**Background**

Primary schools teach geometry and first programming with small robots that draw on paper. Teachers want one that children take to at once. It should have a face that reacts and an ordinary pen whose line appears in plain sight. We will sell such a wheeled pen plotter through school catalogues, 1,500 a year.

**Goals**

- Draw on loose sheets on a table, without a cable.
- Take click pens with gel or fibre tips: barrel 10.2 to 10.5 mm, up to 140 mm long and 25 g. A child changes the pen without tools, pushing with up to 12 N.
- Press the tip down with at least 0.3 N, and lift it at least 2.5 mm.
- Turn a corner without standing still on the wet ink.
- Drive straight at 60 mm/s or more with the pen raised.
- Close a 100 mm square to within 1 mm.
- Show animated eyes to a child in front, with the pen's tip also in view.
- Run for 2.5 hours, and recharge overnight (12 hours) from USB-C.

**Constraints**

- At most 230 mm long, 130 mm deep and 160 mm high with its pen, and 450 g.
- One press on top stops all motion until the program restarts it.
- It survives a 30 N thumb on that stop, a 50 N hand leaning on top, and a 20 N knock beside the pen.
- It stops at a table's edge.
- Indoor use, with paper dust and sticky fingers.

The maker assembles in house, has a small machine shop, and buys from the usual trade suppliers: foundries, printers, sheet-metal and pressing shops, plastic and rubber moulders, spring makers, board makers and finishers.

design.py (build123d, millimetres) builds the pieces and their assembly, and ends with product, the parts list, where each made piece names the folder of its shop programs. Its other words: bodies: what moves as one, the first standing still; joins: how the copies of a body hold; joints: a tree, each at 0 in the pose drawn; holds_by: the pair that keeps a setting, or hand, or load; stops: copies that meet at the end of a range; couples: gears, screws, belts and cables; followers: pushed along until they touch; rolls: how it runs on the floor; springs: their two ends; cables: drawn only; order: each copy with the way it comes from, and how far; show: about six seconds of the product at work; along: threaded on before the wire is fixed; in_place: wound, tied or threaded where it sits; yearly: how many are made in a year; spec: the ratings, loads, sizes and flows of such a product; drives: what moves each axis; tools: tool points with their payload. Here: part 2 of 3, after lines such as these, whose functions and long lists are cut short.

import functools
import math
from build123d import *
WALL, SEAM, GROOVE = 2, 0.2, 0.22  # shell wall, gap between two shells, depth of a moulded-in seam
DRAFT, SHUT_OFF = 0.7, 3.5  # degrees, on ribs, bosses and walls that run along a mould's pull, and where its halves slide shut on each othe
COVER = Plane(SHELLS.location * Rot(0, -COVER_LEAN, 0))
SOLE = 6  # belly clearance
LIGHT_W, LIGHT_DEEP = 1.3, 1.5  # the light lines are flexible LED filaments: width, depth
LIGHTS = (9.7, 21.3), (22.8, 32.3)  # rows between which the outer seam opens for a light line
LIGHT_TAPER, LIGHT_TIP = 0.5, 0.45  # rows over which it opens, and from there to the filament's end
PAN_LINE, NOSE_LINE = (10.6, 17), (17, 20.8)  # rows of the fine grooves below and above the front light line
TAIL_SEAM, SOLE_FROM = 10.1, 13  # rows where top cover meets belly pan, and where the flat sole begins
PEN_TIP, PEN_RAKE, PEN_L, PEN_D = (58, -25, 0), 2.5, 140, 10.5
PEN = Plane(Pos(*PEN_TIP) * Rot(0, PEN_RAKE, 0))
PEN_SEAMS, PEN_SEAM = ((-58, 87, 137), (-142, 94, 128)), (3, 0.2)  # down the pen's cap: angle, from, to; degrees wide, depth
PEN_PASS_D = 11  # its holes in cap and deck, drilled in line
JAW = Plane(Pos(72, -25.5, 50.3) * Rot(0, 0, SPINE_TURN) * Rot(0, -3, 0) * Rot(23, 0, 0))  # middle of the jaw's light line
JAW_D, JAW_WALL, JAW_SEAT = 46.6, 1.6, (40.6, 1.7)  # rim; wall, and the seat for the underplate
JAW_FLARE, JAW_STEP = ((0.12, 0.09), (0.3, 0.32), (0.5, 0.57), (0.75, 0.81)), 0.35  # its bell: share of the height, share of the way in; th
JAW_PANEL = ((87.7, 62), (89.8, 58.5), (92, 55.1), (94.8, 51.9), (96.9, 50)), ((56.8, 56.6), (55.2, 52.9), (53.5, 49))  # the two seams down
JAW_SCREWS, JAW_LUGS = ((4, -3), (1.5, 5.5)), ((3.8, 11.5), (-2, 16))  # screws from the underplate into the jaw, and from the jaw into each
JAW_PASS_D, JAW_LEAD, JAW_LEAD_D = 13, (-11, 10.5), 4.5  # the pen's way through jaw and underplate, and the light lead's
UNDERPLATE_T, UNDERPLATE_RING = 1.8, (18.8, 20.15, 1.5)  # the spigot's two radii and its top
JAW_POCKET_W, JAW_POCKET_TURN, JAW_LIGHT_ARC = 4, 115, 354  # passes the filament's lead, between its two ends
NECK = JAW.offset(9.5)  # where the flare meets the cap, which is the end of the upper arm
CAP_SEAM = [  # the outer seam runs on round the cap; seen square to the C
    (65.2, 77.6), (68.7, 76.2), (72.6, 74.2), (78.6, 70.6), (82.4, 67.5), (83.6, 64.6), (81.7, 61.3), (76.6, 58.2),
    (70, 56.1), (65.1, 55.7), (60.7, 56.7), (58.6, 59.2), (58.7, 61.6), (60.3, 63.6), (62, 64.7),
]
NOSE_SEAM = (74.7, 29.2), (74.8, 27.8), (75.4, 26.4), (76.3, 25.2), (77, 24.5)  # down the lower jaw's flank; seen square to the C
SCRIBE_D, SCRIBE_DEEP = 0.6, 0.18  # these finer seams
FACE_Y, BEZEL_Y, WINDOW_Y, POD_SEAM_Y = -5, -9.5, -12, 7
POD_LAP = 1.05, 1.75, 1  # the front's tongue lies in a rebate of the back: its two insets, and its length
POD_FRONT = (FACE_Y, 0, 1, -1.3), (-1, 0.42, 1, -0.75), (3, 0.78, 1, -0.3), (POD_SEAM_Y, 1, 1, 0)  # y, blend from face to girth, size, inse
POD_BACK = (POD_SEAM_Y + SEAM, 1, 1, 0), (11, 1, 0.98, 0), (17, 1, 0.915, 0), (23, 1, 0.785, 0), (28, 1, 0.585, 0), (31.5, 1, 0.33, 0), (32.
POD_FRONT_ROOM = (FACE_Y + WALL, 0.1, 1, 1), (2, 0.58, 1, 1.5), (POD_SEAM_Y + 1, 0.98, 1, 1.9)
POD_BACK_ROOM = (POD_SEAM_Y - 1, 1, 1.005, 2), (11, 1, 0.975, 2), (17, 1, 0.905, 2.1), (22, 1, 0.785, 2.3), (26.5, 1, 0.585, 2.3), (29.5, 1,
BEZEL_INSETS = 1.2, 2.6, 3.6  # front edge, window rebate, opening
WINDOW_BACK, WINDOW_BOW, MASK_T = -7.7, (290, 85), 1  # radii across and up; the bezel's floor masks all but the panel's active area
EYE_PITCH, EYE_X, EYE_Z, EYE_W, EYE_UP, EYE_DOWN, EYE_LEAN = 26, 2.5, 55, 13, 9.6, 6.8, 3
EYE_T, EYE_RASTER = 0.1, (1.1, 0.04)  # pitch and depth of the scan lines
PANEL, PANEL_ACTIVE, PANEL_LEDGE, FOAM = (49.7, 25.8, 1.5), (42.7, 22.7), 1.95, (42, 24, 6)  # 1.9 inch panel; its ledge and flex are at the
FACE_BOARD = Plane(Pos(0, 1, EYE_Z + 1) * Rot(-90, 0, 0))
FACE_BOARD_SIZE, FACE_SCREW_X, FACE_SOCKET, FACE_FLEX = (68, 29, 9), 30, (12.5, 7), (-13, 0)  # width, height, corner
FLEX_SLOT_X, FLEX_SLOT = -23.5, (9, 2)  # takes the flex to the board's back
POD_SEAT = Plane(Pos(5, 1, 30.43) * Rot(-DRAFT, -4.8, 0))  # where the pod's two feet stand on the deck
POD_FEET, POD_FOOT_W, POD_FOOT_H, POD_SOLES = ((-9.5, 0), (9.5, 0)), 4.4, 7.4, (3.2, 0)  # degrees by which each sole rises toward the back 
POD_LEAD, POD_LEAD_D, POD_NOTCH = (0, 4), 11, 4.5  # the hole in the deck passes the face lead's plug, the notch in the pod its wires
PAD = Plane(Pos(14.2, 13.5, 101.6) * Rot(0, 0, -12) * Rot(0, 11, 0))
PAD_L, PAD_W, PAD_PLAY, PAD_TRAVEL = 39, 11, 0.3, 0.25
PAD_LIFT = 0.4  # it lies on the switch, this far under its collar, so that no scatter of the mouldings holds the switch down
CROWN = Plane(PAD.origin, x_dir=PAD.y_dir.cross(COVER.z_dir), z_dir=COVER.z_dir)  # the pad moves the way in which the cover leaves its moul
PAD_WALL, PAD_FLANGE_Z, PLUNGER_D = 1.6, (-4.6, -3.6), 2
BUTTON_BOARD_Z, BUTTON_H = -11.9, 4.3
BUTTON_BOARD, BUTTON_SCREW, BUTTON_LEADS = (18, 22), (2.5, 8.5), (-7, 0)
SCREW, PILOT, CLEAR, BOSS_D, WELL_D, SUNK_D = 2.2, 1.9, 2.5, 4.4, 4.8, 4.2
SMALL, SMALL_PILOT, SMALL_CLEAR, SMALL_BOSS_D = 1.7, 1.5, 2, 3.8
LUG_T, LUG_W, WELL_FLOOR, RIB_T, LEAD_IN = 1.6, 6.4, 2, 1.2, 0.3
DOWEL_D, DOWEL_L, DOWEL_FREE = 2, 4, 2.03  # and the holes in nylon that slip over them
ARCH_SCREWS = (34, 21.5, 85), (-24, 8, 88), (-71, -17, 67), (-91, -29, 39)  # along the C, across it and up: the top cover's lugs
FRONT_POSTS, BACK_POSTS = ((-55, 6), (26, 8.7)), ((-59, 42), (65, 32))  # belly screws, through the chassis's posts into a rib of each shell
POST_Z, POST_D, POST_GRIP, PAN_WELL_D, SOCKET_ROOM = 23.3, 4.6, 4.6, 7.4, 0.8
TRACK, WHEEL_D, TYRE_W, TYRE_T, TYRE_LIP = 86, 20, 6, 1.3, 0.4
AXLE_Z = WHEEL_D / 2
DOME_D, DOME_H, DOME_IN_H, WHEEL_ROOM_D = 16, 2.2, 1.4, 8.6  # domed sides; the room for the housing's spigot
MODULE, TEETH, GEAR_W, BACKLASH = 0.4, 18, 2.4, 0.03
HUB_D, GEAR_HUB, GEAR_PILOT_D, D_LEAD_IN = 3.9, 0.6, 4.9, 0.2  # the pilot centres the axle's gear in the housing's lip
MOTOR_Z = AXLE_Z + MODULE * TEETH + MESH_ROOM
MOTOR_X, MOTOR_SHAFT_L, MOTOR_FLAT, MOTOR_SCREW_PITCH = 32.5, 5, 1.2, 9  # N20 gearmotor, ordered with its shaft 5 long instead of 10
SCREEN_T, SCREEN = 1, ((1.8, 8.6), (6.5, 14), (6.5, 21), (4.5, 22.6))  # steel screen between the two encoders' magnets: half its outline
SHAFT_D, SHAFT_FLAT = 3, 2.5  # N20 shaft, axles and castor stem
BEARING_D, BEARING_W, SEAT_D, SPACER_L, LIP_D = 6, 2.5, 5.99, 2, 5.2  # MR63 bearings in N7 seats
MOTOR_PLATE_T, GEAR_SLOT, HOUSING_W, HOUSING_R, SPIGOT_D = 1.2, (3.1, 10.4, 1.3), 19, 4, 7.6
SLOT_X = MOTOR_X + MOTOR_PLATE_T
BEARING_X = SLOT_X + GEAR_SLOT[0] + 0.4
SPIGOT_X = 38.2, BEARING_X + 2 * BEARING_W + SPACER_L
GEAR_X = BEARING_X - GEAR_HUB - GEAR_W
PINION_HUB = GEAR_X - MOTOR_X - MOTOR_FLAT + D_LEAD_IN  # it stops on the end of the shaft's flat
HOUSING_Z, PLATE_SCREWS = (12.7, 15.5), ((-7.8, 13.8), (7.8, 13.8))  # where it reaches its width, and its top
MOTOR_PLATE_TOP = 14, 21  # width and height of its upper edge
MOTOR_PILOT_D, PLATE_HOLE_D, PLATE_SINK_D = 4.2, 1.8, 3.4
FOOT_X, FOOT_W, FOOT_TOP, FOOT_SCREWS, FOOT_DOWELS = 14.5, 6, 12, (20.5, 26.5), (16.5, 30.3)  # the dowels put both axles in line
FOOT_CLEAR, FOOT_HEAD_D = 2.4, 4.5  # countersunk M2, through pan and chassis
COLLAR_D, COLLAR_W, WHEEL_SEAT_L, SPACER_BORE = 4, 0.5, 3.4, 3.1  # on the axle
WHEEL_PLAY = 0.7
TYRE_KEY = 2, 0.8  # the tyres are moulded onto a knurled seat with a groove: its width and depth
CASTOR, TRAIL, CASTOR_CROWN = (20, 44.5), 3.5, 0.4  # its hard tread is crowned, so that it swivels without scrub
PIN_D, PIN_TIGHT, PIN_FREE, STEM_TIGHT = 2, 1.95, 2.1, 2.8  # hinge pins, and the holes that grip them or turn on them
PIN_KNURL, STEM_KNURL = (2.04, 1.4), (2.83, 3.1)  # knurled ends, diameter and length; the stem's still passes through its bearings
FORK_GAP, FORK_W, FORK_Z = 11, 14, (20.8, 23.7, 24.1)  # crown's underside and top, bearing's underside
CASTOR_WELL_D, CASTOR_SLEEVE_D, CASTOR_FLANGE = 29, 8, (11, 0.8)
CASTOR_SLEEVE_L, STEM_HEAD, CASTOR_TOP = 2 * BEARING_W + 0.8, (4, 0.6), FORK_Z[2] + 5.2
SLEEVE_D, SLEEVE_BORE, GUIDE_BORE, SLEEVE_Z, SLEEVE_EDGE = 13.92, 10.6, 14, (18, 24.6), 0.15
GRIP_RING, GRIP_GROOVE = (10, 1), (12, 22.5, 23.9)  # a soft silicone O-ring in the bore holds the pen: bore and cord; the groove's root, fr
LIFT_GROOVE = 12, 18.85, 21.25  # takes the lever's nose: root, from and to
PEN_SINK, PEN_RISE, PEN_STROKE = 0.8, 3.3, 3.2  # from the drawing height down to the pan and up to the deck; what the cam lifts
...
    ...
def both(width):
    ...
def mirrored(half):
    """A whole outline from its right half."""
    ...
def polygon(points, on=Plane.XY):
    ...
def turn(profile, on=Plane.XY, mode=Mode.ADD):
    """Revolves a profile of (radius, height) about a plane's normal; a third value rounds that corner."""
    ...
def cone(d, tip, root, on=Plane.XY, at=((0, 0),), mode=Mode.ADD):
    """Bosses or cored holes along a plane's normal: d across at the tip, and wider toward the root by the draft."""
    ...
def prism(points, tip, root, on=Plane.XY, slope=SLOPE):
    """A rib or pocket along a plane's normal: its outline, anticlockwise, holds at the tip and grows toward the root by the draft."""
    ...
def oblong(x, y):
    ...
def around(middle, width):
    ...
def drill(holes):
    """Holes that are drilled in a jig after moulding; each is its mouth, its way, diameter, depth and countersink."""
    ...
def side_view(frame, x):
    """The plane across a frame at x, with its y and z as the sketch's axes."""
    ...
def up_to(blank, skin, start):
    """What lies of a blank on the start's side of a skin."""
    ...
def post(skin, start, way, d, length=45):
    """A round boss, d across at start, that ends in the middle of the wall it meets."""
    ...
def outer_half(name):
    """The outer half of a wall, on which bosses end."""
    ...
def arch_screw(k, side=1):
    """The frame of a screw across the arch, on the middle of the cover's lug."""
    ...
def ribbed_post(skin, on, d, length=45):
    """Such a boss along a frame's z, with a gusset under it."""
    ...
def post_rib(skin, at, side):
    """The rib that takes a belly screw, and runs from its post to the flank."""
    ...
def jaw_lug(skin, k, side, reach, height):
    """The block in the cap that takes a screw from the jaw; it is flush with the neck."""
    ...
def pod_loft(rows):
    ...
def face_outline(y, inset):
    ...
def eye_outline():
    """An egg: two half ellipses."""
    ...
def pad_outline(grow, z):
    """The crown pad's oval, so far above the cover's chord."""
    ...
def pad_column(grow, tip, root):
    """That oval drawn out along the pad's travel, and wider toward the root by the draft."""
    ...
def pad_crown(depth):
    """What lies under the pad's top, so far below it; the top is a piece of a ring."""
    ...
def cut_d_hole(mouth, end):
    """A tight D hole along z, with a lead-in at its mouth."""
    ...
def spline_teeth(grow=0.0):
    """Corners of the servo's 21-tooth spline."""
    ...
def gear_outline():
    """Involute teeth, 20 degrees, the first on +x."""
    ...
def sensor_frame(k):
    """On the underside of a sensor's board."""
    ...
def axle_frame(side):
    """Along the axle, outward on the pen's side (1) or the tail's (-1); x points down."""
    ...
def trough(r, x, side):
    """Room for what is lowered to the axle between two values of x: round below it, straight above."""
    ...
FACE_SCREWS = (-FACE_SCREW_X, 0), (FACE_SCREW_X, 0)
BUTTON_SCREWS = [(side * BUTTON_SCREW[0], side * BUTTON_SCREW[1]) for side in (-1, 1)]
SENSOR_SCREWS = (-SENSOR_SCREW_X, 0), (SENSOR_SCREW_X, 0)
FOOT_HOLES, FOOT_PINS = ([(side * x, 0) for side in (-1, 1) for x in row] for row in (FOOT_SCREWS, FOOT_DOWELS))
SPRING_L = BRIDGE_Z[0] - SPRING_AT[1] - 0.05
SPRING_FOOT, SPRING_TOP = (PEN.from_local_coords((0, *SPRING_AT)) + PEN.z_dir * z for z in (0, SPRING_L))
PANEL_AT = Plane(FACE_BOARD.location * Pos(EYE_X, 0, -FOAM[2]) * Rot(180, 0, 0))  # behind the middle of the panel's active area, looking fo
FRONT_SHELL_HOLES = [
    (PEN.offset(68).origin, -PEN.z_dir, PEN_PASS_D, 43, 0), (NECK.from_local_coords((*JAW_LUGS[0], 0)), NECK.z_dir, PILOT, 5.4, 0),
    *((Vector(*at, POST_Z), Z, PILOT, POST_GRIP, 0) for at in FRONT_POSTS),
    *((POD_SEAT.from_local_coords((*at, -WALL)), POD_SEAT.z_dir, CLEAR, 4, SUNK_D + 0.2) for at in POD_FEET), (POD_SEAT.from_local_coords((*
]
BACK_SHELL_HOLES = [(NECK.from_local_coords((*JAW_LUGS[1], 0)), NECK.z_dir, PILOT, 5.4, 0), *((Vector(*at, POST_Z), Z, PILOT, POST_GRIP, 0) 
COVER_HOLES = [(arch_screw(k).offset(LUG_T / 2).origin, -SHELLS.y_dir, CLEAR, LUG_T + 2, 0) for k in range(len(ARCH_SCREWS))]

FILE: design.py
def make_front_shell(drilled=True):
    skin, bosses = outer_half("front"), [arch_screw(k, -1).offset(LUG_T / 2) for k in range(len(ARCH_SCREWS))]
    with BuildPart() as shell:
        add(shell_wall(0))
        add([scribed(shell_wall(0), CAP_SEAM), scribed(shell_wall(0), NOSE_SEAM), scribed_along(NOSE_LINE, 7, 0)], mode=CUT)
        add([ribbed_post(skin, boss, BOSS_D) for boss in bosses])  # for the screws across the arch
        add([*(post_rib(skin, at, -1) for at in FRONT_POSTS), jaw_lug(skin, 0, -1, 2.2, 6.1)])
        for boss in bosses:
            cone(PILOT - 0.1, 7, 0, boss, mode=CUT)
        if drilled:
            drill(FRONT_SHELL_HOLES)
    return shell.part


def make_back_shell(drilled=True):
    skin, wells = outer_half("back"), [arch_screw(k).offset(LUG_T / 2) for k in range(len(ARCH_SCREWS))]
    with BuildPart() as shell:
        add(shell_wall(LAST))
        add([ribbed_post(skin, well, WELL_D + 2 * RIB_T) for well in wells])
        add([*(post_rib(skin, at, 1) for at in BACK_POSTS), jaw_lug(skin, 1, 1, 3.9, 6.2)])
        for well in wells:
            turn([(0, 0), (CLEAR / 2, 0), (CLEAR / 2, WELL_FLOOR), (WELL_D / 2, WELL_FLOOR), (WELL_D / 2 + 45 * SLOPE, WELL_FLOOR + 45), (0, WELL_FLOOR + 45)], well, CUT)
        if drilled:
            drill(BACK_SHELL_HOLES)
    return shell.part


def make_top_cover(drilled=True):
    skin = outer_half("cover")
    with BuildPart() as cover:
        add(band_wall(0.012, TAIL_SEAM - 0.005))
        for k in range(len(ARCH_SCREWS)):  # lugs that the arch screws clamp
            lug = Plane(arch_screw(k).origin, x_dir=COVER.x_dir, z_dir=COVER.z_dir)
            add(up_to(prism(oblong(both(LUG_W), both(LUG_T - LUG_W * SLOPE)), -LUG_W / 2, 35, lug), skin, lug.origin))
        add(up_to(pad_column(PAD_PLAY + 1.3, PAD_FLANGE_Z[1] + PAD_LIFT, 8), skin, PAD.offset(PAD_FLANGE_Z[1]).origin))  # guides the crown pad
        for x, y in BUTTON_SCREWS:
            add(post(skin, CROWN.from_local_coords((x, y, BUTTON_BOARD_Z)), CROWN.z_dir, SMALL_BOSS_D - 0.2, 20))
        cone(SMALL_PILOT - 0.2, BUTTON_BOARD_Z + 8.5, BUTTON_BOARD_Z, CROWN, BUTTON_SCREWS, CUT)
        add(pad_column(PAD_PLAY - 0.15, 6, PAD_FLANGE_Z[0]), mode=CUT)
        if drilled:
            drill(COVER_HOLES)
    return cover.part


def port_windows(start, end):
    """The openings for the USB-C socket and the switch's lever, between two values of y."""
    port_z = BOARD_Z + BOARD_T
    with BuildPart(mode=Mode.PRIVATE) as windows:
        with BuildSketch(Plane.XZ.offset(-end)):
            with Locations((USB_AT[0], port_z + 1.63)):
                SlotOverall(9.6, 3.9)
            with Locations((SWITCH_AT[0], port_z + 2.2)):
                Rectangle(5, 2.5)
        extrude(amount=end - start)
    return windows.part


def make_belly_pan(windows=True):
    posts, half, skin = FRONT_POSTS + BACK_POSTS, TRACK / 2, outer_half("belly")
    with BuildPart() as pan:
        add(band_wall(TAIL_SEAM + 0.005, SOLE_FROM, True))
        add(scribed_along(PAN_LINE, 5, 0.35, SCRIBE_DEEP - 0.06), mode=CUT)
        with BuildSketch(Plane.XY.offset(FLOOR)):  # tray for the chassis and the drives
            Polygon(*PLATE, align=None)
            offset(amount=0.4, kind=Kind.INTERSECTION)
        extrude(amount=3, mode=CUT)
        peg(SOCKET_D + 1, FLOOR, FLOOR + 3, at=posts, mode=CUT)
        peg(GATE_ROOM[0], FLOOR - GATE_ROOM[1], FLOOR + 1, at=[CHASSIS_GATE], mode=CUT)
        peg(PAN_WELL_D, FLOOR - 1, PLATE_TOP, at=posts)  # screw wells
        peg(WELL_D, SOLE - 1, FLOOR + 0.2, at=posts, mode=CUT)
        peg(CLEAR, SOLE, PLATE_TOP, at=posts, mode=CUT)
        with Locations(*[Pos(*at, SOLE) * Rot(180, 0, 0) for at in (*FOOT_HOLES, FLOOR_SCREW)]):
            CounterSinkHole(FOOT_CLEAR / 2, FOOT_HEAD_D / 2, depth=3, counter_sink_angle=90)
        bed = [(way * y, z) for way in (1, -1) for y, z in ((2.6, SOLE - 1), (2.6, SOLE + 0.6), (HOUSING_W / 2 + 0.4, HOUSING_Z[0]))[::way]]
        for side in (1, -1):
            trough(WHEEL_D / 2 + WHEEL_PLAY, (half - TYRE_W / 2 - WHEEL_PLAY, half + TYRE_W / 2 + WHEEL_PLAY), side)
            trough(DOME_D / 2 + WHEEL_PLAY, (half - TYRE_W / 2 - DOME_IN_H - 0.3, half + TYRE_W / 2 + DOME_H + 0.5), side)
            extrude(polygon(bed, Plane.YZ.offset(side * half)), amount=half - MOTOR_X + 0.3, dir=(-side, 0, 0), mode=CUT)  # the drive housing ends flush with the sole
        peg(CASTOR_WELL_D, SOLE - 1, FLOOR, at=[CASTOR], mode=CUT)
        peg(CASTOR_WELL_D + 3.6, FLOOR, FLOOR + 3, at=[CASTOR], mode=CUT)
        peg(PEN_PASS_D + 0.4, 10, 20, PEN, mode=CUT)
        peg(SLEEVE_D + 0.8, SLEEVE_Z[0] - PEN_SINK, 20, PEN, mode=CUT)  # the sleeve's lower stop
        for sensor in map(sensor_frame, range(len(SENSORS))):  # bosses and windows of the edge sensors
            add([post(skin, sensor.from_local_coords((*at, 0)), -Z, SMALL_BOSS_D, 16) for at in SENSOR_SCREWS])
            cone(SMALL_PILOT - 0.1, -4.6, 0, sensor, SENSOR_SCREWS, CUT)
            add(prism(oblong(*map(both, SENSOR_WINDOW)), -SENSOR_H - 9, 0, sensor), mode=CUT)
        x, roof = around(sum(PORT_X) / 2, PORT_X[1] - PORT_X[0] + 2 * RIB_T), PORT_Z + RIB_T  # recess for the USB-C socket and the switch
        add(up_to(prism(oblong(x, (PORT_Y[0], 75)), roof, 0), skin, (PORT_X[0], PORT_Y[1], PORT_Z - 5)))
        add(prism(oblong(PORT_X, (PORT_Y[1], 75)), PORT_Z, 0), mode=CUT)
        if windows:
            add(port_windows(PORT_Y[0] - 0.5, PORT_Y[1] + 0.5), mode=CUT)
    return pan.part


def led_strip(k):  # its round silicone coat is drawn with flats
    (start, end), half, back = LIGHTS[k], LIGHT_W / 2, LIGHT_DEEP - 0.06
    with BuildPart() as strip:
        add(seam_strip(start + LIGHT_TIP, end - LIGHT_TIP, lambda rim: [(side * up, deep, 0) for side in (1, -1) for up, deep in ((half - 0.15, -0.1), (half, 0.2), (half, back))[::side]]))
    return strip.part


def make_crown_pad():
    under, flange = PAD_FLANGE_Z
    with BuildPart() as pad:
        add(pad_column(-0.15, 6, under) & pad_crown(0))
        extrude(pad_outline(1, under), amount=(flange - under) / CROWN.z_dir.dot(PAD.z_dir), dir=CROWN.z_dir)
        add(pad_column(-0.15 - PAD_WALL, 6, under - 1) & pad_crown(PAD_WALL), mode=CUT)
        add(Solid.make_cone(PLUNGER_D / 2, PLUNGER_D / 2 + 15 * SLOPE, 15, CROWN.offset(BUTTON_BOARD_Z + BUTTON_H)) & pad_crown(PAD_WALL / 2))  # presses the switch
    return pad.part


# ======== Upper jaw ========

JAW_H = (NECK.origin - JAW.origin).length
JAW_POCKET = Plane(JAW.location * Rot(0, 0, JAW_POCKET_TURN))
JAW_GROOVE_R = JAW_D / 2 - LIGHT_DEEP


def cut_pen_pass(height):
    """The pen's way through a plate that lies so far above the jaw's light line."""
    middle = JAW.offset(height).intersect(Axis(PEN.origin, PEN.z_dir))
    peg(JAW_PASS_D, -1.5, 1.5, Plane(Vector(middle), x_dir=JAW.x_dir, z_dir=JAW.z_dir), mode=CUT)


def make_upper_jaw():
    low, deck = LIGHT_W / 2, JAW_H - JAW_WALL
    bell = [(low + (JAW_H - low) * up, share) for up, share in ((0, 0), *JAW_FLARE, (1, 1))]
    outside = Solid.make_loft([flare_ring(*row) for row in bell])
    with BuildPart() as jaw:
        add(outside)
        for seam in JAW_PANEL:
            add(scribed(outside, seam), mode=CUT)
        add(Solid.make_loft([flare_ring(height - JAW_WALL, share, JAW_WALL * 0.9) for height, share in ((low, 0), (bell[3][0], bell[3][1] - 0.02), bell[-1])]), mode=CUT)
        peg(JAW_SEAT[0], 0, JAW_SEAT[1], JAW, mode=CUT)  # centres the underplate
        cone(BOSS_D, -low, deck + 0.5, JAW, JAW_SCREWS)
        cone(PILOT - 0.1, deck - 1.5, -low, JAW, JAW_SCREWS, CUT)
        peg(CLEAR, deck - 1, JAW_H, JAW, JAW_LUGS, CUT)
        peg(JAW_LEAD_D, deck - 1, JAW_H, JAW, [JAW_LEAD], CUT)
        cut_pen_pass(JAW_H - JAW_WALL / 2)
    return jaw.part


def make_jaw_led_strip():
    with BuildPart() as strip:
        with BuildSketch(Plane(Rot(0, 0, 180 - JAW_LIGHT_ARC / 2) * Plane.XZ.location)):
            with Locations((JAW_GROOVE_R + LIGHT_DEEP / 2, 0)):
                RectangleRounded(LIGHT_DEEP, LIGHT_W, 0.3)
        revolve(axis=Axis.Z, revolution_arc=JAW_LIGHT_ARC)
    return strip.part


def make_jaw_underplate():
    (inner, spigot, top), half, rim, under = UNDERPLATE_RING, LIGHT_W / 2, JAW_D / 2, -LIGHT_W / 2 - UNDERPLATE_T
    with BuildPart() as plate:
        turn([(0, under), (rim - 2.5, under), (rim - 0.3, -half - 0.8), (rim, -half), (JAW_GROOVE_R, -half), (JAW_GROOVE_R, half), (spigot, half),
              (spigot, top - LEAD_IN), (spigot - LEAD_IN, top), (inner, top), (inner, -half), (0, -half)], JAW)
        with Locations(*[JAW.location * Pos(*at, under) * Rot(180, 0, 0) for at in JAW_SCREWS]):
            CounterSinkHole(FOOT_CLEAR / 2, SUNK_D / 2, depth=3, counter_sink_angle=90)
        block((inner - 1, rim), both(JAW_POCKET_W), (-half, top), JAW_POCKET, CUT)
        cut_pen_pass(under + UNDERPLATE_T / 2)
    return plate.part


# ======== Pod ========

POD_HOLES = [(POD_SEAT.from_local_coords((*at, 0)), POD_SEAT.z_dir, PILOT, POD_FOOT_H - 2, 0) for at in POD_FEET]


def make_pod_front(drilled=True):
    room = pod_loft(POD_FRONT_ROOM)
    with BuildPart() as pod:
        add(pod_loft(POD_FRONT))
        add(room.fillet(WALL / 2, room.faces().sort_by(Axis.Y)[0].edges()), mode=CUT)
        extrude(Face(pod_ring(POD_SEAM_Y, inset=POD_LAP[0]), [pod_ring(POD_SEAM_Y, inset=POD_LAP[1])]), amount=POD_LAP[2], dir=Y)
        for at, rise in zip(POD_FEET, POD_SOLES):  # a foot outside, and a boss over it inside
            sole = Plane(POD_SEAT.location * Pos(*at) * Rot(rise, 0, 0))
            foot = Plane(sole.origin, x_dir=sole.x_dir - Y * sole.x_dir.Y, z_dir=-Y)
            back = sole.origin.Y - POD_SEAM_Y
            add(prism(oblong(both(POD_FOOT_W + 0.6), (-1, 1.5)), POD_FOOT_W / 2, back, foot, SHUT_SLOPE).split(sole))
            add(prism(oblong(both(POD_FOOT_W - 0.2), (1.6, POD_FOOT_H)), -3.5, sole.origin.Y - FACE_Y - 1, foot))
        notch = Plane((POD_SEAT.origin.X, POD_SEAM_Y, POD_SEAT.origin.Z), x_dir=X, z_dir=-Y)
        add(prism(oblong(both(POD_NOTCH), (-2, 6)), 3, -2, notch, SHUT_SLOPE), mode=CUT)
        extrude(face_outline(FACE_Y, BEZEL_INSETS[2] + 0.2), amount=1, dir=(0, -1, 0))  # locates the bezel
        extrude(face_outline(FACE_Y, BEZEL_INSETS[2] + 1.6), amount=1, dir=(0, -1, 0), mode=CUT)
        wall = FACE_Y - FACE_BOARD.origin.Y
        block((-PANEL_LEDGE - PANEL[0] / 2 - 1.5, PANEL[0] / 2 - PANEL_LEDGE + 0.3), both(PANEL[1] + 0.6), (-FOAM[2], PANEL[2]), PANEL_AT, CUT)  # locates the panel, with room for its flex
        cone(BOSS_D, 0, wall + 1, FACE_BOARD, FACE_SCREWS)
        peg(PILOT, wall, 0, FACE_BOARD, FACE_SCREWS, CUT)
        if drilled:
            drill(POD_HOLES)
    return pod.part


def make_pod_back():
    with BuildPart() as pod:
        add(pod_loft(POD_BACK))
        add(pod_loft(POD_BACK_ROOM), mode=CUT)
        extrude(Face(pod_ring(POD_SEAM_Y, inset=POD_LAP[0] - 0.1)), amount=POD_LAP[2] + SEAM, dir=Y, mode=CUT)
        middle = pod_loft([(POD_SEAM_Y - 6, 1, 1, 1), *[(y - 0.5 * (k > 1) - 0.5 * (k > 3), b, s, 1) for k, (y, b, s, _) in enumerate(POD_BACK) if k]])
        for x, y in FACE_SCREWS:  # screw wells, which press on the face board
            add(Solid.make_cone(WELL_D / 2 + RIB_T, WELL_D / 2 + RIB_T + 35 * SLOPE, 35, Plane(FACE_BOARD.location * Pos(x, y, BOARD_T))) & middle)
        peg(CLEAR, 0, 10, FACE_BOARD, FACE_SCREWS, CUT)
        cone(WELL_D, BOARD_T + 2.5, 40, FACE_BOARD, FACE_SCREWS, CUT)
    return pod.part


def make_bezel():
    edge, rebate, opening = BEZEL_INSETS
    with BuildPart() as bezel:
        loft([face_outline(FACE_Y, 0), face_outline(BEZEL_Y, edge)])
        extrude(face_outline(FACE_Y, opening), amount=FACE_Y - WINDOW_BACK - MASK_T, dir=(0, -1, 0), mode=CUT)
        block(*(both(size + 0.6) for size in PANEL_ACTIVE), (0, 5), PANEL_AT, CUT)
        extrude(face_outline(WINDOW_BACK, rebate), amount=5, dir=(0, -1, 0), mode=CUT)
    return bezel.part


def make_window():  # a smoked, polished pane over the black mask and the panel
    across, up = WINDOW_BOW
    ring = Plane((1, WINDOW_Y + across, EYE_Z), x_dir=(0, 1, 0))
    with BuildPart() as window:
        extrude(face_outline(WINDOW_BACK, BEZEL_INSETS[1] + 0.1), amount=5, dir=(0, -1, 0))
        add(Solid.make_torus(across - up, up, ring), mode=Mode.INTERSECT)  # its face is a piece of a ring
    return window.part


def make_display_foam():
    length, width, thickness = FOAM
    with BuildPart() as foam:
        with BuildSketch():
            RectangleRounded(length, width, 2)
            RectangleRounded(length - 12, width - 12, 2, mode=CUT)
        extrude(amount=thickness)
    return foam.part


# ======== Chassis ========

CHASSIS_HOLES = [  # reamed: the sleeve's guide, the castor's seat, both walls in line for the lever's pin, and the drives' dowel holes
    (PEN.offset(GUIDE_TOP + 0.5).origin, -PEN.z_dir, GUIDE_BORE, 13, 0), (Vector(*CASTOR, CASTOR_TOP), -Z, CASTOR_SLEEVE_D, 6, 0),
    (PEN.from_local_coords((TOWER_W / 2 + 0.2, *PIVOT)), -PEN.x_dir, PIN_TIGHT, TOWER_W + 2, 0), *((Vector(*at, PLATE_TOP), -Z, DOWEL_FREE, PLATE_T + 1, 0) for at in FOOT_PINS),
]
SERVO_PILOTS = [(SERVO.from_local_coords((x, 0, SERVO_EARS[1])), SERVO.z_dir, SMALL_PILOT, 5, 0) for x in SERVO_HOLES]


def lift_frame():
    """The guide of the pen's sleeve, and the two walls that carry it, the spring's bridge and the lever."""
    half, (begin, drop, room_end, end), bed, top = TOWER_W / 2, TOWER_Y, SERVO_AT[1] - SERVO_CASE[1] / 2, BRIDGE_Z[1]
    outline = [(-10, top + 1), (-10, GUIDE_TOP), (BRIDGE_Y[0] - 0.3, GUIDE_TOP), (BRIDGE_Y[0], top), (BRIDGE_Y[1], top), (BRIDGE_Y[1] + 0.3, GUIDE_TOP), (drop - 4, GUIDE_TOP), (drop, bed), (end + 1, bed), (end + 1, top + 1)]
    with BuildPart(mode=Mode.PRIVATE) as frame:
        with BuildSketch(TOWER.offset(top)):
            with BuildLine():
                Polyline((half, 0), (half, end), (-half, end), (-half, 0))
                ThreePointArc((-half, 0), (0, -half), (half, 0))
            make_face()
        extrude(amount=FLOOR + 0.6 - top, taper=-DRAFT)
        extrude(polygon(outline, side_view(TOWER, 0)), amount=half + 1, both=True, mode=CUT)
        extrude(polygon([*KEEL, (end + 1, 0), (-10, 0)], side_view(TOWER, 0)), amount=half + 1, dir=(1, 0, KEEL_RISE), both=True, mode=CUT)
        room = prism(oblong(both(TOWER_ROOM - 0.2), (begin, room_end)), BRIDGE_Z[0], FLOOR - 1, TOWER)
        add(room.fillet(PLATE_T / 2, room.edges() - room.edges().filter_by(Plane.XY)), mode=CUT)
        add(prism(oblong(both(NOSE_SLOT), (0, begin + 0.3)), BRIDGE_Z[0], FLOOR, TOWER), mode=CUT)
        cone(GUIDE_BORE - 1, top, FLOOR, TOWER, mode=CUT)
        peg(SPRING_SPIGOT[0], BRIDGE_Z[0] - SPRING_SPIGOT[1], BRIDGE_Z[0], TOWER, [(SPRING_TOP.X - TOWER.origin.X, SPRING_AT[0])])
    return frame.part


def cell_hook(x, side):
    """A snap arm beside the cell, and the window through which the mould forms its barb."""
    (width, thick, barb, height), inner, on = HOOK, CELL_D / 2 + 0.05, Plane(Pos(x, CELL_AT[1], 0) * Rot(0, 0, 90 - 90 * side))
    catch = CELL_Z + height
    add(prism(oblong(both(width), (inner - barb - 0.3, inner + thick)), catch + 2, FLOOR, on, SHUT_SLOPE))
    profile = [(inner - 4, FLOOR), (inner + (catch - 1 - FLOOR) * SHUT_SLOPE, FLOOR), (inner, catch - 1), (inner - barb, catch), (inner - barb, catch + 0.4), (inner + 0.4, catch + 2), (inner - 4, catch + 2)]
    add(Solid.extrude(polygon(profile, side_view(on, -10)), on.x_dir * 20) & prism(oblong(both(width + 2.5), (inner - 2.6, inner + 2)), catch + 2, FLOOR, on, SHUT_SLOPE), mode=CUT)

def make_chassis(drilled=True):
    posts, (cx, cy), well, roof = FRONT_POSTS + BACK_POSTS, CELL_AT, CASTOR_WELL_D / 2, FORK_Z[2] + CASTOR_FLANGE[1]
    (length, width, _, _, end), (ears, axis) = SERVO_CASE, SERVO_AT
    bed, seat, wall_x = axis - width / 2, ears - SERVO_EARS[1] - 0.07, (TOWER_W + TOWER_ROOM) / 4
    with BuildPart() as chassis:
        with BuildSketch(Plane.XY.offset(FLOOR)):
            Polygon(*PLATE, align=None)
            for (x0, x1), (y0, y1) in PLATE_WINDOWS:
                with Locations(((x0 + x1) / 2, (y0 + y1) / 2)):
                    RectangleRounded(x1 - x0, y1 - y0, 2, mode=CUT)
        extrude(amount=PLATE_T)
        for side in (1, -1):
            block([side * x for x in WHEEL_NOTCH[0]], WHEEL_NOTCH[1], (FLOOR, PLATE_TOP), mode=CUT)
        for rib in RIBS:
            block(*(run if isinstance(run, tuple) else around(run, RIB_T) for run in rib), (FLOOR, RIB_TOP))
        block(both(SCREEN_T + 3), (PLATE[2][1], SCREEN[1][0]), (FLOOR, RIB_TOP))  # seat of the encoders' screen
        extrude(polygon(mirrored(SCREEN), Plane.YZ), amount=SCREEN_T / 2 + 0.1, both=True, mode=CUT)
        peg(FOOT_CLEAR, FLOOR, PLATE_TOP, at=FOOT_HOLES, mode=CUT)
        # pen lift: its frame, and the servo's bed and posts
        add(lift_frame())
        add([prism(oblong(around(x, RIB_T), (TOWER_Y[3] - 0.3, y)), bed, FLOOR, TOWER) for x, y in ((-wall_x, seat - 1), (FLOOR_SCREW[0] - TOWER.origin.X, SERVO_BED), (wall_x - 0.5, SERVO_BED))])
        cone(BOSS_D - 0.2, bed, FLOOR, at=[FLOOR_SCREW])
        cone(PILOT - 0.1, bed - 1.5, FLOOR, at=[FLOOR_SCREW], mode=CUT)
        add(prism(oblong((-end - 4.3, -end - 0.3), (seat - 4.1, seat)), axis + 2.4, FLOOR, TOWER))
        arm = [(wall_x - 0.5, FLOOR + 0.8), (wall_x + 2, FLOOR + 1.6), (length - end + 4.7, bed + 1.4), (length - end + 4.5, axis + 2.4), (length - end + 0.4, axis + 2.4), (length - end + 0.25, bed), (wall_x - 0.5, bed)]
        add(prism(oblong((0, 30), (seat - 4.1, seat)), axis + 2.4, FLOOR, TOWER) & Solid.extrude(polygon(arm, Plane(TOWER.location * Plane.XZ.location)), Y * ears))
        # posts that carry the shells, each on a socket for the pan's screw well
        cone(SOCKET_D, SOCKET_TOP, FLOOR, at=posts)
        cone(POST_D, POST_Z, PLATE_TOP, at=posts)
        peg(PAN_WELL_D + SOCKET_ROOM, FLOOR, PLATE_TOP, at=posts, mode=CUT)
        cone(CLEAR, POST_Z, PLATE_TOP, at=posts, mode=CUT)
        castor, seat_r = Plane(Pos(*CASTOR, 0)), CASTOR_SLEEVE_D / 2 - 0.3  # castor dome
        turn([(0, FLOOR), (well + 1.4, FLOOR), (well + 1.3, 13.4, 4), (11.6, 22), (11.5, roof + 1.4, 2.2), (6.5, roof + 1.4, 0.8), (5.4, CASTOR_TOP), (0, CASTOR_TOP)], castor)
        turn([(0, FLOOR), (well + 0.08, FLOOR), (well, 13, 2.6), (10.3, 21.6), (10.2, roof, 0.9), (seat_r + 0.1, roof), (seat_r, CASTOR_TOP), (0, CASTOR_TOP)], castor, CUT)
        # the cell lies in cradles, between two stops and under four hooks
        add([prism(oblong(around(x, RIB_T), around(cy, 13)), CELL_Z - 5.5, FLOOR) for x in CRADLES])
        add([prism(oblong(around(x, RIB_T), around(cy, 10)), CELL_Z - 3, FLOOR) for x in around(cx + CELL_L / 2, CELL_L + 2 * CELL_PLAY + RIB_T)])
        peg(CELL_D, cx - CELL_PLAY / 2, cx + CELL_L + CELL_PLAY / 2, Plane.YZ, [(cy, CELL_Z)], CUT)
        for x, side in CELL_HOOKS:
            cell_hook(x, side)
        cone(SMALL_BOSS_D, BOARD_Z, FLOOR, at=MAIN_HOLES)  # posts of the main board
        cone(SMALL_PILOT - 0.1, FLOOR, BOARD_Z, at=MAIN_HOLES, mode=CUT)
        if drilled:
            drill(CHASSIS_HOLES + SERVO_PILOTS)
    return chassis.part


# ======== Wheel drive ========

def make_drive_housing():
    wide, top = HOUSING_Z
    half, axle = HOUSING_W / 2, axle_frame(1)
    foot_y, foot_z = housing_tangent()
    with BuildPart() as housing:
        with BuildSketch(Plane.YZ.offset(MOTOR_X)):
            with BuildLine():
                Polyline((foot_y, foot_z), (half, wide), (half, top), (-half, top), (-half, wide), (-foot_y, foot_z))
                ThreePointArc((-foot_y, foot_z), (0, AXLE_Z - HOUSING_R), (foot_y, foot_z))
            make_face()
        extrude(amount=SPIGOT_X[0] - MOTOR_X, dir=(1, 0, 0))
        block((MOTOR_X, SLOT_X), both(HOUSING_W), (FOOT_TOP, top), mode=CUT)  # the ledge sets the gears' centre distance
        peg(SPIGOT_D, *SPIGOT_X, axle)
        block((FOOT_X, MOTOR_X), both(FOOT_W), (PLATE_TOP, FOOT_TOP))
        with BuildSketch():  # slot for the gears
            with Locations((SLOT_X + GEAR_SLOT[0] / 2, 0)):
                RectangleRounded(*GEAR_SLOT)
        extrude(amount=top, mode=CUT)
        peg(SEAT_D, BEARING_X, SPIGOT_X[1], axle, mode=CUT)  # seat of two MR63 bearings
        turn([(0, 0), (SEAT_D / 2 + LEAD_IN, 0), (SEAT_D / 2 - 0.1, -LEAD_IN - 0.1), (0, -LEAD_IN - 0.1)], axle.offset(SPIGOT_X[1]), CUT)
        peg(LIP_D, SLOT_X + 1, BEARING_X, axle, mode=CUT)
        peg(1.6, SLOT_X, SPIGOT_X[0], Plane.YZ, PLATE_SCREWS, CUT)  # M1.6
        peg(2, PLATE_TOP, FOOT_TOP, at=[(x, 0) for x in FOOT_SCREWS], mode=CUT)  # M2
        peg(DOWEL_D, PLATE_TOP, FOOT_TOP, at=[(x, 0) for x in FOOT_DOWELS], mode=CUT)
    return housing.part


MOTOR_PLATE = [(side * y, z) for side in (1, -1) for y, z in ((HOUSING_W / 2, FOOT_TOP), (HOUSING_W / 2, HOUSING_Z[1]), (MOTOR_PLATE_TOP[0] / 2, MOTOR_PLATE_TOP[1]))[::side]]
MOTOR_SCREWS = [(y, MOTOR_Z) for y in both(MOTOR_SCREW_PITCH)]


def make_motor_plate():
    with BuildPart() as plate:
        extrude(rounded_outline(MOTOR_PLATE, 1), amount=MOTOR_PLATE_T, dir=(0, 0, 1))
        peg(MOTOR_PILOT_D, 0, MOTOR_PLATE_T, at=[(0, MOTOR_Z)], mode=CUT)  # N20 face: pilot and two M1.6
        with Locations(*[(*at, MOTOR_PLATE_T) for at in MOTOR_SCREWS]):
            CounterSinkHole(PLATE_HOLE_D / 2, PLATE_SINK_D / 2, counter_sink_angle=90)
        peg(PLATE_HOLE_D, 0, MOTOR_PLATE_T, at=PLATE_SCREWS, mode=CUT)
    return plate.part


def housing_tangent():
    """Where the housing's slanted side leaves its round underside."""
    r, y, z = HOUSING_R, HOUSING_W / 2, HOUSING_Z[0] - AXLE_Z
    a = math.atan2(z, y) - math.acos(r / math.hypot(y, z))
    return r * math.cos(a), AXLE_Z + r * math.sin(a)


def make_encoder_screen():
    with BuildPart() as screen:
        extrude(rounded_outline(mirrored(SCREEN), 1), amount=SCREEN_T, dir=(0, 0, 1))
    return screen.part


def spur_gear(hub, root_d):
    with BuildPart() as gear:
        extrude(gear_outline(), amount=GEAR_W, dir=(0, 0, 1))
        turn([(0, GEAR_W), (root_d / 2, GEAR_W), (root_d / 2, GEAR_W + hub - 0.2), (HUB_D / 2, GEAR_W + hub), (0, GEAR_W + hub)])
        cut_d_hole(GEAR_W + hub, 0)
    return gear.part


def make_motor_pinion():
    return spur_gear(PINION_HUB, HUB_D)


def make_axle_gear():  # its hub bears on the inner ring only
    return spur_gear(GEAR_HUB, GEAR_PILOT_D)


AXLE_COLLAR = SPIGOT_X[1] - GEAR_X
AXLE_L = AXLE_COLLAR + COLLAR_W + WHEEL_SEAT_L
AXLE_FLATS = (0, GEAR_W + GEAR_HUB), (AXLE_COLLAR + COLLAR_W, AXLE_L)


def make_axle():
    r, collar = SHAFT_D / 2, AXLE_COLLAR
    with BuildPart() as axle:
        turn([(0, 0), (r - LEAD_IN, 0), (r, LEAD_IN), (r, collar), (COLLAR_D / 2, collar), (COLLAR_D / 2, collar + COLLAR_W), (r, collar + COLLAR_W), (r, AXLE_L - LEAD_IN), (r - LEAD_IN, AXLE_L), (0, AXLE_L)])
        for z in AXLE_FLATS:
            block(both(4), (SHAFT_FLAT - r, 3), z, mode=CUT)
    return axle.part


def make_bearing_spacer():
    with BuildPart() as spacer:
        peg(COLLAR_D, 0, SPACER_L)
        peg(SPACER_BORE, 0, SPACER_L, mode=CUT)
    return spacer.part


def dome(side, height, flat_d, sunk=TYRE_LIP):
    """Rim, middle and top of a wheel's domed side, as (radius, height)."""
    rim, top = (DOME_D / 2, side * (TYRE_W / 2 - sunk)), (flat_d / 2, side * (TYRE_W / 2 + height))
    return rim, ((rim[0] + top[0]) / 2 + 0.25, (rim[1] + top[1]) / 2 + side * 0.45), top


TYRE_SEAT = WHEEL_D / 2 - TYRE_T
OUTER_DOME, INNER_DOME = dome(1, DOME_H, 5), dome(-1, DOME_IN_H, WHEEL_ROOM_D + 1)
CASTOR_DOMES = [dome(side, DOME_H, 5, 0) for side in (-1, 1)]
WHEEL_WEB = SPIGOT_X[1] + COLLAR_W - TRACK / 2


def wheel_blank(inner, outer, radius, crown=0.0):
    """Two domed sides and the band between them."""
    edges = [(radius - crown, side[0][1]) for side in (inner, outer)]
    with BuildPart() as wheel:
        with BuildSketch(Plane.XZ):
            with BuildLine():
                for side, edge in zip((inner, outer), edges):
                    ThreePointArc(*side)
                    Line(side[0], edge)
                ThreePointArc(edges[0], (radius, 0), edges[1]) if crown else Line(*edges)
                Polyline(inner[2], (0, inner[2][1]), (0, outer[2][1]), outer[2])
            make_face()
        revolve(axis=Axis.Z)
    return wheel.part


def tyre_key(mode):
    (low, high), floor = both(TYRE_KEY[0]), TYRE_SEAT - TYRE_KEY[1]
    turn([(floor, low), (TYRE_SEAT + 0.5, low), (TYRE_SEAT + 0.5, high), (floor, high)], mode=mode)


def make_drive_wheel():
    with BuildPart() as wheel:
        add(wheel_blank(INNER_DOME, OUTER_DOME, TYRE_SEAT))
        tyre_key(CUT)
        peg(WHEEL_ROOM_D, -TYRE_W, WHEEL_WEB, mode=CUT)
        cut_d_hole(WHEEL_WEB, TYRE_W)
    return wheel.part


def make_tyre():
    with BuildPart() as tyre:
        peg(WHEEL_D, *both(TYRE_W))
        peg(2 * TYRE_SEAT, *both(TYRE_W), mode=CUT)
        tyre_key(Mode.ADD)
    return tyre.part


# ======== Castor ========

def make_castor_wheel():
    with BuildPart() as wheel:
        add(wheel_blank(*CASTOR_DOMES, WHEEL_D / 2, CASTOR_CROWN))
        peg(PIN_FREE, -TYRE_W, TYRE_W, mode=CUT)
    return wheel.part


def make_castor_fork(drilled=True):
    (under, top, seat), eye = FORK_Z, 2.6
    with BuildPart() as fork:
        with BuildSketch(Plane.YZ):
            with BuildLine():
                Polyline((TRAIL + eye, AXLE_Z), (4.5, under), (3.5, top), (-3.3, top), (-3.5, under), (TRAIL - eye, AXLE_Z))
                ThreePointArc((TRAIL - eye, AXLE_Z), (TRAIL, AXLE_Z - eye), (TRAIL + eye, AXLE_Z))
            make_face()
        extrude(amount=FORK_W, both=True)
        add(prism(oblong(both(FORK_W - 2 * eye * SLOPE), (-10, 10)), AXLE_Z - eye, top), mode=Mode.INTERSECT)
        add(prism(oblong(both(FORK_GAP - 2 * (under - AXLE_Z) * SHUT_SLOPE), (-10, 10)), under, 0, slope=SHUT_SLOPE), mode=CUT)
        peg(STEM_HEAD[0] + 0.2, top, seat)
        peg(STEM_TIGHT - (0 if drilled else 0.3), under, seat, mode=CUT)
        if drilled:
            peg(PIN_TIGHT, -FORK_W, FORK_W, Plane.YZ, [(TRAIL, AXLE_Z)], CUT)
    return fork.part


STEM_L = FORK_Z[2] - FORK_Z[0] + 2 * BEARING_W
CASTOR_SLEEVE_R = CASTOR_SLEEVE_D / 2 - 0.03  # room for glue


def make_castor_stem():
    r, (head_d, head_t), (knurl_d, knurl_l) = SHAFT_D / 2, STEM_HEAD, STEM_KNURL
    with BuildPart() as stem:
        turn([(0, 0), (knurl_d / 2 - LEAD_IN, 0), (knurl_d / 2, LEAD_IN), (knurl_d / 2, knurl_l), (r, knurl_l + 0.2), (r, STEM_L), (head_d / 2, STEM_L), (head_d / 2, STEM_L + head_t), (0, STEM_L + head_t)])
    return stem.part


def make_castor_sleeve():
    r, bore, (flange_d, flange_t), top = CASTOR_SLEEVE_R, SEAT_D / 2, CASTOR_FLANGE, CASTOR_SLEEVE_L
    with BuildPart() as sleeve:
        turn([(bore + LEAD_IN, 0), (flange_d / 2, 0), (flange_d / 2, flange_t), (r, flange_t), (r, top - LEAD_IN), (r - LEAD_IN, top), (LIP_D / 2, top), (LIP_D / 2, 2 * BEARING_W), (bore, 2 * BEARING_W), (bore, LEAD_IN)])
    return sleeve.part


# ======== Pen lift ========

def make_pen_sleeve():
    r, bore, (low, high), edge = SLEEVE_D / 2, SLEEVE_BORE / 2, SLEEVE_Z, SLEEVE_EDGE
    with BuildPart() as sleeve:
        turn([(bore, low), (r - edge, low), (r, low + edge), (r, high - edge), (r - edge, high), (bore + LEAD_IN, high), (bore, high - LEAD_IN)])
        root, start, end = LIFT_GROOVE
        turn([(root / 2, start), (r, start), (r, end), (root / 2, end)], mode=CUT)
        peg(*GRIP_GROOVE, mode=CUT)
    return sleeve.part


def make_pen_spring():
    with BuildPart() as spring:
        peg(SPRING_D, 0, SPRING_L)
        peg(SPRING_D - 2 * SPRING_WIRE, 0, SPRING_L, mode=CUT)
    return spring.part


def make_lift_lever():
    (ny, nz, nr), (ty, tz, tr), (sy, sz), plate = LEVER_NOSE, LEVER_TAIL, SPRING_AT, LEVER_T / 2
    with BuildPart() as lever:
        with BuildSketch(Plane.YZ):
            Polygon((ny, nz - 0.7 * nr), *LEVER_BELLY, (ty + 0.7 * tr, tz - 0.7 * tr), (ty, tz), *LEVER_BACK[::-1], (sy - SPRING_D / 2 - 0.4, sz), (ny, nz + 0.6 * nr), align=None)
            for y, z, radius in (LEVER_NOSE, LEVER_TAIL):
                with Locations((y, z)):
                    Circle(radius)
            with Locations(PIVOT):  # the nose ends in an arc about the pin, so it clears the groove's root through the whole swing
                Circle(PIVOT[0] - LIFT_GROOVE[0] / 2 - NOSE_GAP, mode=Mode.INTERSECT)
            with Locations(SPRING_AT):  # centres the spring
                Trapezoid(SPRING_TAB, SPRING_SPIGOT[1], 80, align=(Align.CENTER, Align.MIN))
        extrude(amount=plate, both=True)
        peg(LEVER_HUB_D + 0.4, -plate, plate, Plane.YZ, [PIVOT])
        for side in (1, -1):
            cone(LEVER_HUB_D, side * (TOWER_ROOM / 2 - LEVER_PLAY), side * plate, Plane.YZ, [PIVOT])
        peg(PIN_FREE, *both(TOWER_W), Plane.YZ, [PIVOT], CUT)
    return lever.part


def make_lift_cam():
    with BuildPart() as cam:
        peg(CAM_D, 0, CAM_T + CAM_WEB, at=[(0, -CAM_THROW)])
        chamfer(cam.edges().filter_by(GeomType.CIRCLE).sort_by(Axis.Z)[0], 0.8)
        extrude(polygon(spline_teeth(0.01)), amount=CAM_T, dir=(0, 0, 1), mode=CUT)  # 21-tooth servo spline
        peg(SCREW, CAM_T, CAM_T + CAM_WEB, mode=CUT)  # M2
    return cam.part


# ======== Boards ========

def board(shape, holes, hole_d, thickness):
    with BuildPart() as bare:
        extrude(shape, amount=thickness, dir=(0, 0, 1))
        peg(hole_d, 0, thickness, at=holes, mode=CUT)
    return bare.part


def chamfered(width, height, corner):
    x, y = width / 2, height / 2
    return [(-x + corner, -y), (x - corner, -y), (x, -y + corner), (x, y - corner), (x - corner, y), (-x + corner, y), (-x, y - corner), (-x, -y + corner)]


def rounded_outline(points, radius):
    face = polygon(points)
    return face.fillet_2d(radius, face.vertices())


def make_main_board():
    with BuildPart() as main:
        add(board(rounded_outline(MAIN_BOARD, 1), MAIN_HOLES, SMALL_CLEAR, BOARD_T))
        peg(1.5, 0, BOARD_T, at=[(SWITCH_AT[0] + x, SWITCH_AT[1]) for x in both(8.2)], mode=CUT)  # lugs of the slide switch
    return main.part


def make_face_board():
    with BuildPart() as face:
        add(board(rounded_outline(chamfered(*FACE_BOARD_SIZE), 1), FACE_SCREWS, CLEAR, BOARD_T))
        with BuildSketch():
            with Locations((FLEX_SLOT_X, 0)):
                SlotOverall(*FLEX_SLOT, rotation=90)
        extrude(amount=BOARD_T, mode=CUT)
    return face.part


def make_button_board():
    return board(rounded_outline(chamfered(*BUTTON_BOARD, 3), 1), BUTTON_SCREWS, SMALL_CLEAR, THIN_BOARD_T)


def make_sensor_board():
    return board(rounded_outline(mirrored(SENSOR_BOARD), 1), SENSOR_SCREWS, SMALL_CLEAR, THIN_BOARD_T)


def make_slider_cap():  # on the switch's origin
    (width, height), (back, front) = SLIDER, (y - SWITCH_AT[1] for y in SLIDER_Y)
    with BuildPart() as cap:
        with BuildSketch(Plane.XZ.offset(-back)):
            with Locations((-1, 2.2)):
                RectangleRounded(width, height, 1)
        extrude(amount=back - front, taper=DRAFT)
        peg(1.1, -height, 2 * height, at=[(x, front + 0.2) for x in (-2.6, -1, 0.6)], mode=CUT)  # grooves for the fingertip
        block((-2.05, 0.05), (back, 6.3), (1.4, 3), mode=CUT)  # takes the lever, 2 x 1.5
    return cap.part


# ======== Bought parts ========

def make_pen_barrel():  # a click pen, drawn solid and with its point out
    r = PEN_D / 2
    with BuildPart() as barrel:
        with BuildSketch(Plane.XZ):
            with BuildLine():
                ThreePointArc((1.45, 2.1), (4.35, 13.7), (r, 19))
                Polyline((r, 19), (r, 84), (0, 84), (0, 2.1), (1.45, 2.1))
            make_face()
        revolve(axis=Axis.Z)
    return barrel.part


def make_pen_point():
    with BuildPart() as point:
        turn([(0, 0), (0.25, 0.1), (1.15, 2.1), (0, 2.1)])
    return point.part


def make_pen_cap():
    with BuildPart() as cap:
        with BuildSketch(Plane.XZ) as profile:
            with BuildLine():
                Polyline((5.4, 128.4), (4.9, 128.6), (4.7, 131), (4.3, 131), (4.1, 137.2))
                Spline((4.1, 137.2), (2.8, 139.3), (0, PEN_L), tangents=[(0, 1), (-1, 0)])
                Polyline((0, PEN_L), (0, 84), (5.9, 84), (6.3, 84.5), (6.3, 85.8), (6, 86.1), (6.3, 86.4))
                Spline((6.3, 86.4), (7.1, 100), (7.2, 111), (6.5, 122), (5.4, 128.4))
            make_face()
        revolve(axis=Axis.Z)
        for angle, start, end in PEN_SEAMS:
            groove = polygon([(3, start), (9, start), (9, end), (3, end)], Plane.XZ) - profile.face().moved(Pos(-PEN_SEAM[1], 0, 0))
            revolve(groove.rotate(Axis.Z, angle).faces(), Axis.Z, PEN_SEAM[0], mode=CUT)
        with BuildSketch(Plane(Rot(0, 0, 170) * Plane.XZ.location)):  # clip
            with BuildLine():
                Spline((7.7, 129), (9.7, 121), (10.8, 108), (10.2, 96), (8.4, 90.4), (7, 93))
                Polyline((7, 93), (3, 90), (3, 128.3), (6.8, 128.3), (7.7, 129))
            make_face()
            with BuildLine():
                ThreePointArc((6.8, 125), (9.1, 111), (7.9, 96.6))
                ThreePointArc((7.9, 96.6), (7, 111), (6.8, 125))
            make_face(mode=CUT)
        extrude(amount=1.5, both=True)
    return cap.part


def make_gearmotor():
    with BuildPart() as motor:
        block(both(12), both(10), (-1.5, 0))  # gearbox plates, posts and a middle gear
        block(both(12), both(10), (-9, -8))
        peg(2, -8, -1.5, at=[(4.9, -3.9), (-4.9, 3.9)])
        peg(5.8, -8, -5, at=[(-1.8, -1.8)])
        peg(4, 0, 0.8)
        peg(SHAFT_D + 0.06, -2, 1, mode=CUT)
        peg(1.6, -2, 0, at=[(x, 0) for x in both(MOTOR_SCREW_PITCH)], mode=CUT)
        with BuildSketch(Plane.XY.offset(-9)):  # can
            Circle(6)
            Rectangle(13, 10, mode=Mode.INTERSECT)
        extrude(amount=-15)
        peg(5, -26, -24)
        block(both(12), both(10), (-27, -26))  # encoder board and magnet
        peg(1, -28, -27)
        peg(7.6, -30, -28)
    return motor.part


def make_gearmotor_shaft():
    with BuildPart() as shaft:
        peg(SHAFT_D, -4.5, MOTOR_SHAFT_L)
        block(both(4), (SHAFT_FLAT - SHAFT_D / 2, 3), (MOTOR_FLAT, MOTOR_SHAFT_L), mode=CUT)
        peg(7, -4.5, -2.1)  # last gear
    return shaft.part


def make_servo_case():
    length, width, above, below, end = SERVO_CASE
    middle = end - length / 2
    with BuildPart() as case:
        block((end - length, end), both(width), (-below, above))
        fillet(case.edges().filter_by(Axis.Z), 0.6)
        with BuildSketch():
            with Locations((middle, 0)):
                RectangleRounded(SERVO_EARS[0], width, 1)
        extrude(amount=SERVO_EARS[1])
        peg(2, 0, SERVO_EARS[1], at=[(x, 0) for x in SERVO_HOLES], mode=CUT)
        peg(11.6, above, SPLINE_Z[0])
        peg(5.6, above, SPLINE_Z[0], at=[(-6.6, 0)])
        peg(SPLINE_D + 0.4, SPLINE_Z[0] - 2, SPLINE_Z[0], mode=CUT)
    return case.part


def make_servo_output():
    low, top = SPLINE_Z
    with BuildPart() as output:
        peg(SPLINE_D, low - 2, top - CAM_T)
        extrude(polygon(spline_teeth(), Plane.XY.offset(top - CAM_T)), amount=CAM_T, dir=(0, 0, 1))
        peg(2, top - 4, top, mode=CUT)
    return output.part


def make_inner_ring():
    with BuildPart() as ring:
        peg(4.1, 0, BEARING_W)
        peg(SHAFT_D, 0, BEARING_W, mode=CUT)
    return ring.part


def make_outer_ring():  # with its shields
    r, w = BEARING_D / 2, BEARING_W
    with BuildPart() as ring:
        turn([(r, 0), (r, w), (2.6, w), (2.6, w - 0.25), (2.1, w - 0.25), (2.1, 0.25), (2.6, 0.25), (2.6, 0)])
    return ring.part


def make_cell():
    r = CELL_D / 2
    with BuildPart() as cell:
        turn([(0, 0), (r - 0.5, 0), (r, 0.5), (r, CELL_L - 0.5), (r - 0.5, CELL_L), (0, CELL_L)])
    return cell.part


def make_display():
    with BuildPart() as panel:
        block([x - PANEL_LEDGE for x in both(PANEL[0])], both(PANEL[1]), (0, PANEL[2]))
        block(*map(both, PANEL_ACTIVE), (PANEL[2] - EYE_T, PANEL[2]), mode=CUT)
    return panel.part


def make_displayed_eye():  # what the panel shows, drawn as a film on its glass
    pitch, depth = EYE_RASTER
    with BuildPart() as eye:
        extrude(eye_outline(), amount=EYE_T, dir=(0, 0, 1))
        with Locations((0, (EYE_UP - EYE_DOWN) / 2, EYE_T)):
            with GridLocations(0, pitch, 1, int((EYE_UP + EYE_DOWN) / pitch)):
                Box(2 * EYE_W, pitch / 4, 2 * depth, mode=CUT)
    return eye.part


@functools.cache
def make_connector(ways, pitch=1, depth=2.9, height=PLUG_H):  # a keyed socket and its plug, drawn as one piece
    width = (ways - 1) * pitch + 3 + 1.9 * (pitch > 1)
    with BuildPart() as pair:
        block(both(width), both(depth), (0, height - 2))
        block(both(width - 1.2), both(depth - 0.6), (height - 2, height - 0.8))
        block(both(width), both(depth - 0.6), (height - 0.8, height))
    return pair.part


def make_usb_socket():
    with BuildPart() as socket:
        with BuildSketch(Plane.XZ.offset(-3.65)):
            with Locations((0, 1.63)):
                RectangleRounded(8.94, 3.26, 1.3)
        extrude(amount=7.3)
        with BuildSketch(Plane.XZ.offset(-3.65)):
            with Locations((0, 1.63)):
                RectangleRounded(8.34, 2.56, 1.1)
                Rectangle(6.7, 0.7, mode=CUT)
        extrude(amount=6.2, mode=CUT)
    return socket.part


def make_slide_switch():
    with BuildPart() as body:
        block(both(8.6), both(4.5), (0, 4.4))
        block(both(4), (1.25, 2.25), (1.4, 3), mode=CUT)
    return body.part


def make_slide_lever():
    with BuildPart() as lever:
        block((-2, 0), (1.3, 6.25), (1.45, 2.95))
    return lever.part


def make_tact_switch():
    with BuildPart() as body:
        block(both(6), both(6), (0, 3.5))
        for y in both(4.5):
            block(both(9), (y - 0.35, y + 0.35), (0, 0.3))
        peg(3.6, 2.7 - PAD_TRAVEL, 3.5, mode=CUT)
    return body.part


def make_tact_button():
    with BuildPart() as button:
        peg(3.5, 2.7, 4.3)
    return button.part


def cross_recess(d, top):
    for x, y in ((d, d / 4), (d / 4, d)):
        block(both(x), both(y), (top - 0.4 * d, top), mode=CUT)


@functools.cache
def make_tapping_screw(d, length):
    with BuildPart() as screw:
        turn([(0, -length), (0.09 * d, -length), (d / 2, 0.8 * d - length), (d / 2, 0), (0.95 * d, 0), (0.95 * d, 0.48 * d), (0.64 * d, 0.83 * d), (0, 0.83 * d)])
        cross_recess(d, 0.83 * d)
    return screw.part


def make_countersunk_screw(d, length, head_d):
    with BuildPart() as screw:
        turn([(0, -length), (0.4 * d, -length), (d / 2, 0.1 * d - length), (d / 2, (d - head_d) / 2), (head_d / 2, 0), (0, 0)])
        cross_recess(0.8 * d, 0)
    return screw.part


def make_cap_screw():  # ISO 4762 M1.6 x 5
    with BuildPart() as screw:
        turn([(0, -5), (0.65, -5), (0.8, -4.85), (0.8, 0), (1.5, 0), (1.5, 1.45), (1.35, 1.6), (0, 1.6)])
        with BuildSketch(Plane.XY.offset(1.6)):
            RegularPolygon(0.75, 6, major_radius=False)
        extrude(amount=-0.8, mode=CUT)
    return screw.part


def make_cam_screw():  # ISO 7045 M2 x 4
    with BuildPart() as screw:
        turn([(0, -4), (0.8, -4), (1, -3.8), (1, 0), (2, 0), (2, 0.8), (1.2, 1.6), (0, 1.6)])
        cross_recess(2, 1.6)
    return screw.part


def make_pin(length):  # its knurl is drawn as a plain step
    r, knurl, start = PIN_D / 2, PIN_KNURL[0] / 2, length - PIN_KNURL[1]
    with BuildPart() as pin:
        turn([(0, 0), (r - 0.2, 0), (r, 0.2), (r, start), (knurl, start + 0.1), (knurl, length - 0.2), (r - 0.2, length), (0, length)])
    return pin.part


def make_grip_ring():
    bore, cord = GRIP_RING
    with BuildPart() as ring:
        Torus((bore + cord) / 2, cord / 2)
    return ring.part


def make_dowel():  # ISO 2338 2 x 4
    r = DOWEL_D / 2
    with BuildPart() as dowel:
        turn([(0, 0), (r - 0.2, 0), (r, 0.2), (r, DOWEL_L - 0.2), (r - 0.2, DOWEL_L), (0, DOWEL_L)])
    return dowel.part


# ======== Assembly ========

SIDES = -1, 1  # the tail's drive, the pen's drive
MESH = 180 / TEETH
on_axle = lambda side, x: axle_frame(side).offset(x).location
on_motor = lambda side, x: on_axle(side, x) * Pos(AXLE_Z - MOTOR_Z, 0)
motor_face = lambda side: Plane(Rot(0, 0, 90 - 90 * side) * Plane.YZ.offset(MOTOR_X).location)
on_board = lambda x, y, angle=0: Pos(x, y, BOARD_Z + BOARD_T) * Rot(0, 0, angle)
sockets = lambda ways: [on_board(*place) for n, *place in SOCKETS.values() if n == ways]
FLIP = Rot(180, 0, 0)
CASTOR_AXLE = Pos(CASTOR[0], CASTOR[1] + TRAIL, AXLE_Z) * Rot(0, 90, 0)
BEARINGS = [*(on_axle(side, BEARING_X + k * (BEARING_W + SPACER_L)) for side in SIDES for k in (0, 1)), *(Pos(*CASTOR, FORK_Z[2] + k * BEARING_W) for k in (0, 1))]

if __name__ == "__main__":
    housing, motor, shaft, pinion, gear, axle = make_drive_housing(), make_gearmotor(), make_gearmotor_shaft(), make_motor_pinion(), make_axle_gear(), make_axle()
    wheel, tyre, spacer, inner_ring, outer_ring, eye, sensor = make_drive_wheel(), make_tyre(), make_bearing_spacer(), make_inner_ring(), make_outer_ring(), make_displayed_eye(), make_sensor_board()
    motor_plate, plate_screw, motor_screw, foot_screw, dowel = make_motor_plate(), make_cap_screw(), make_countersunk_screw(1.6, 2.5, 3), make_countersunk_screw(2, 6, 4.5), make_dowel()
    sunk_screw = make_countersunk_screw(SCREW, 6.5, SUNK_D)
    assembly = Compound(children=[
        Location() * make_belly_pan(),  # Belly pan-1
        Location() * make_front_shell(),  # Front shell-1
        Location() * make_back_shell(),  # Back shell-1
        Location() * make_top_cover(),  # Top cover-1
        Location() * make_crown_pad(),  # Crown pad-1
        Location() * led_strip(0),  # Front LED strip-1
        Location() * led_strip(1),  # Back LED strip-1
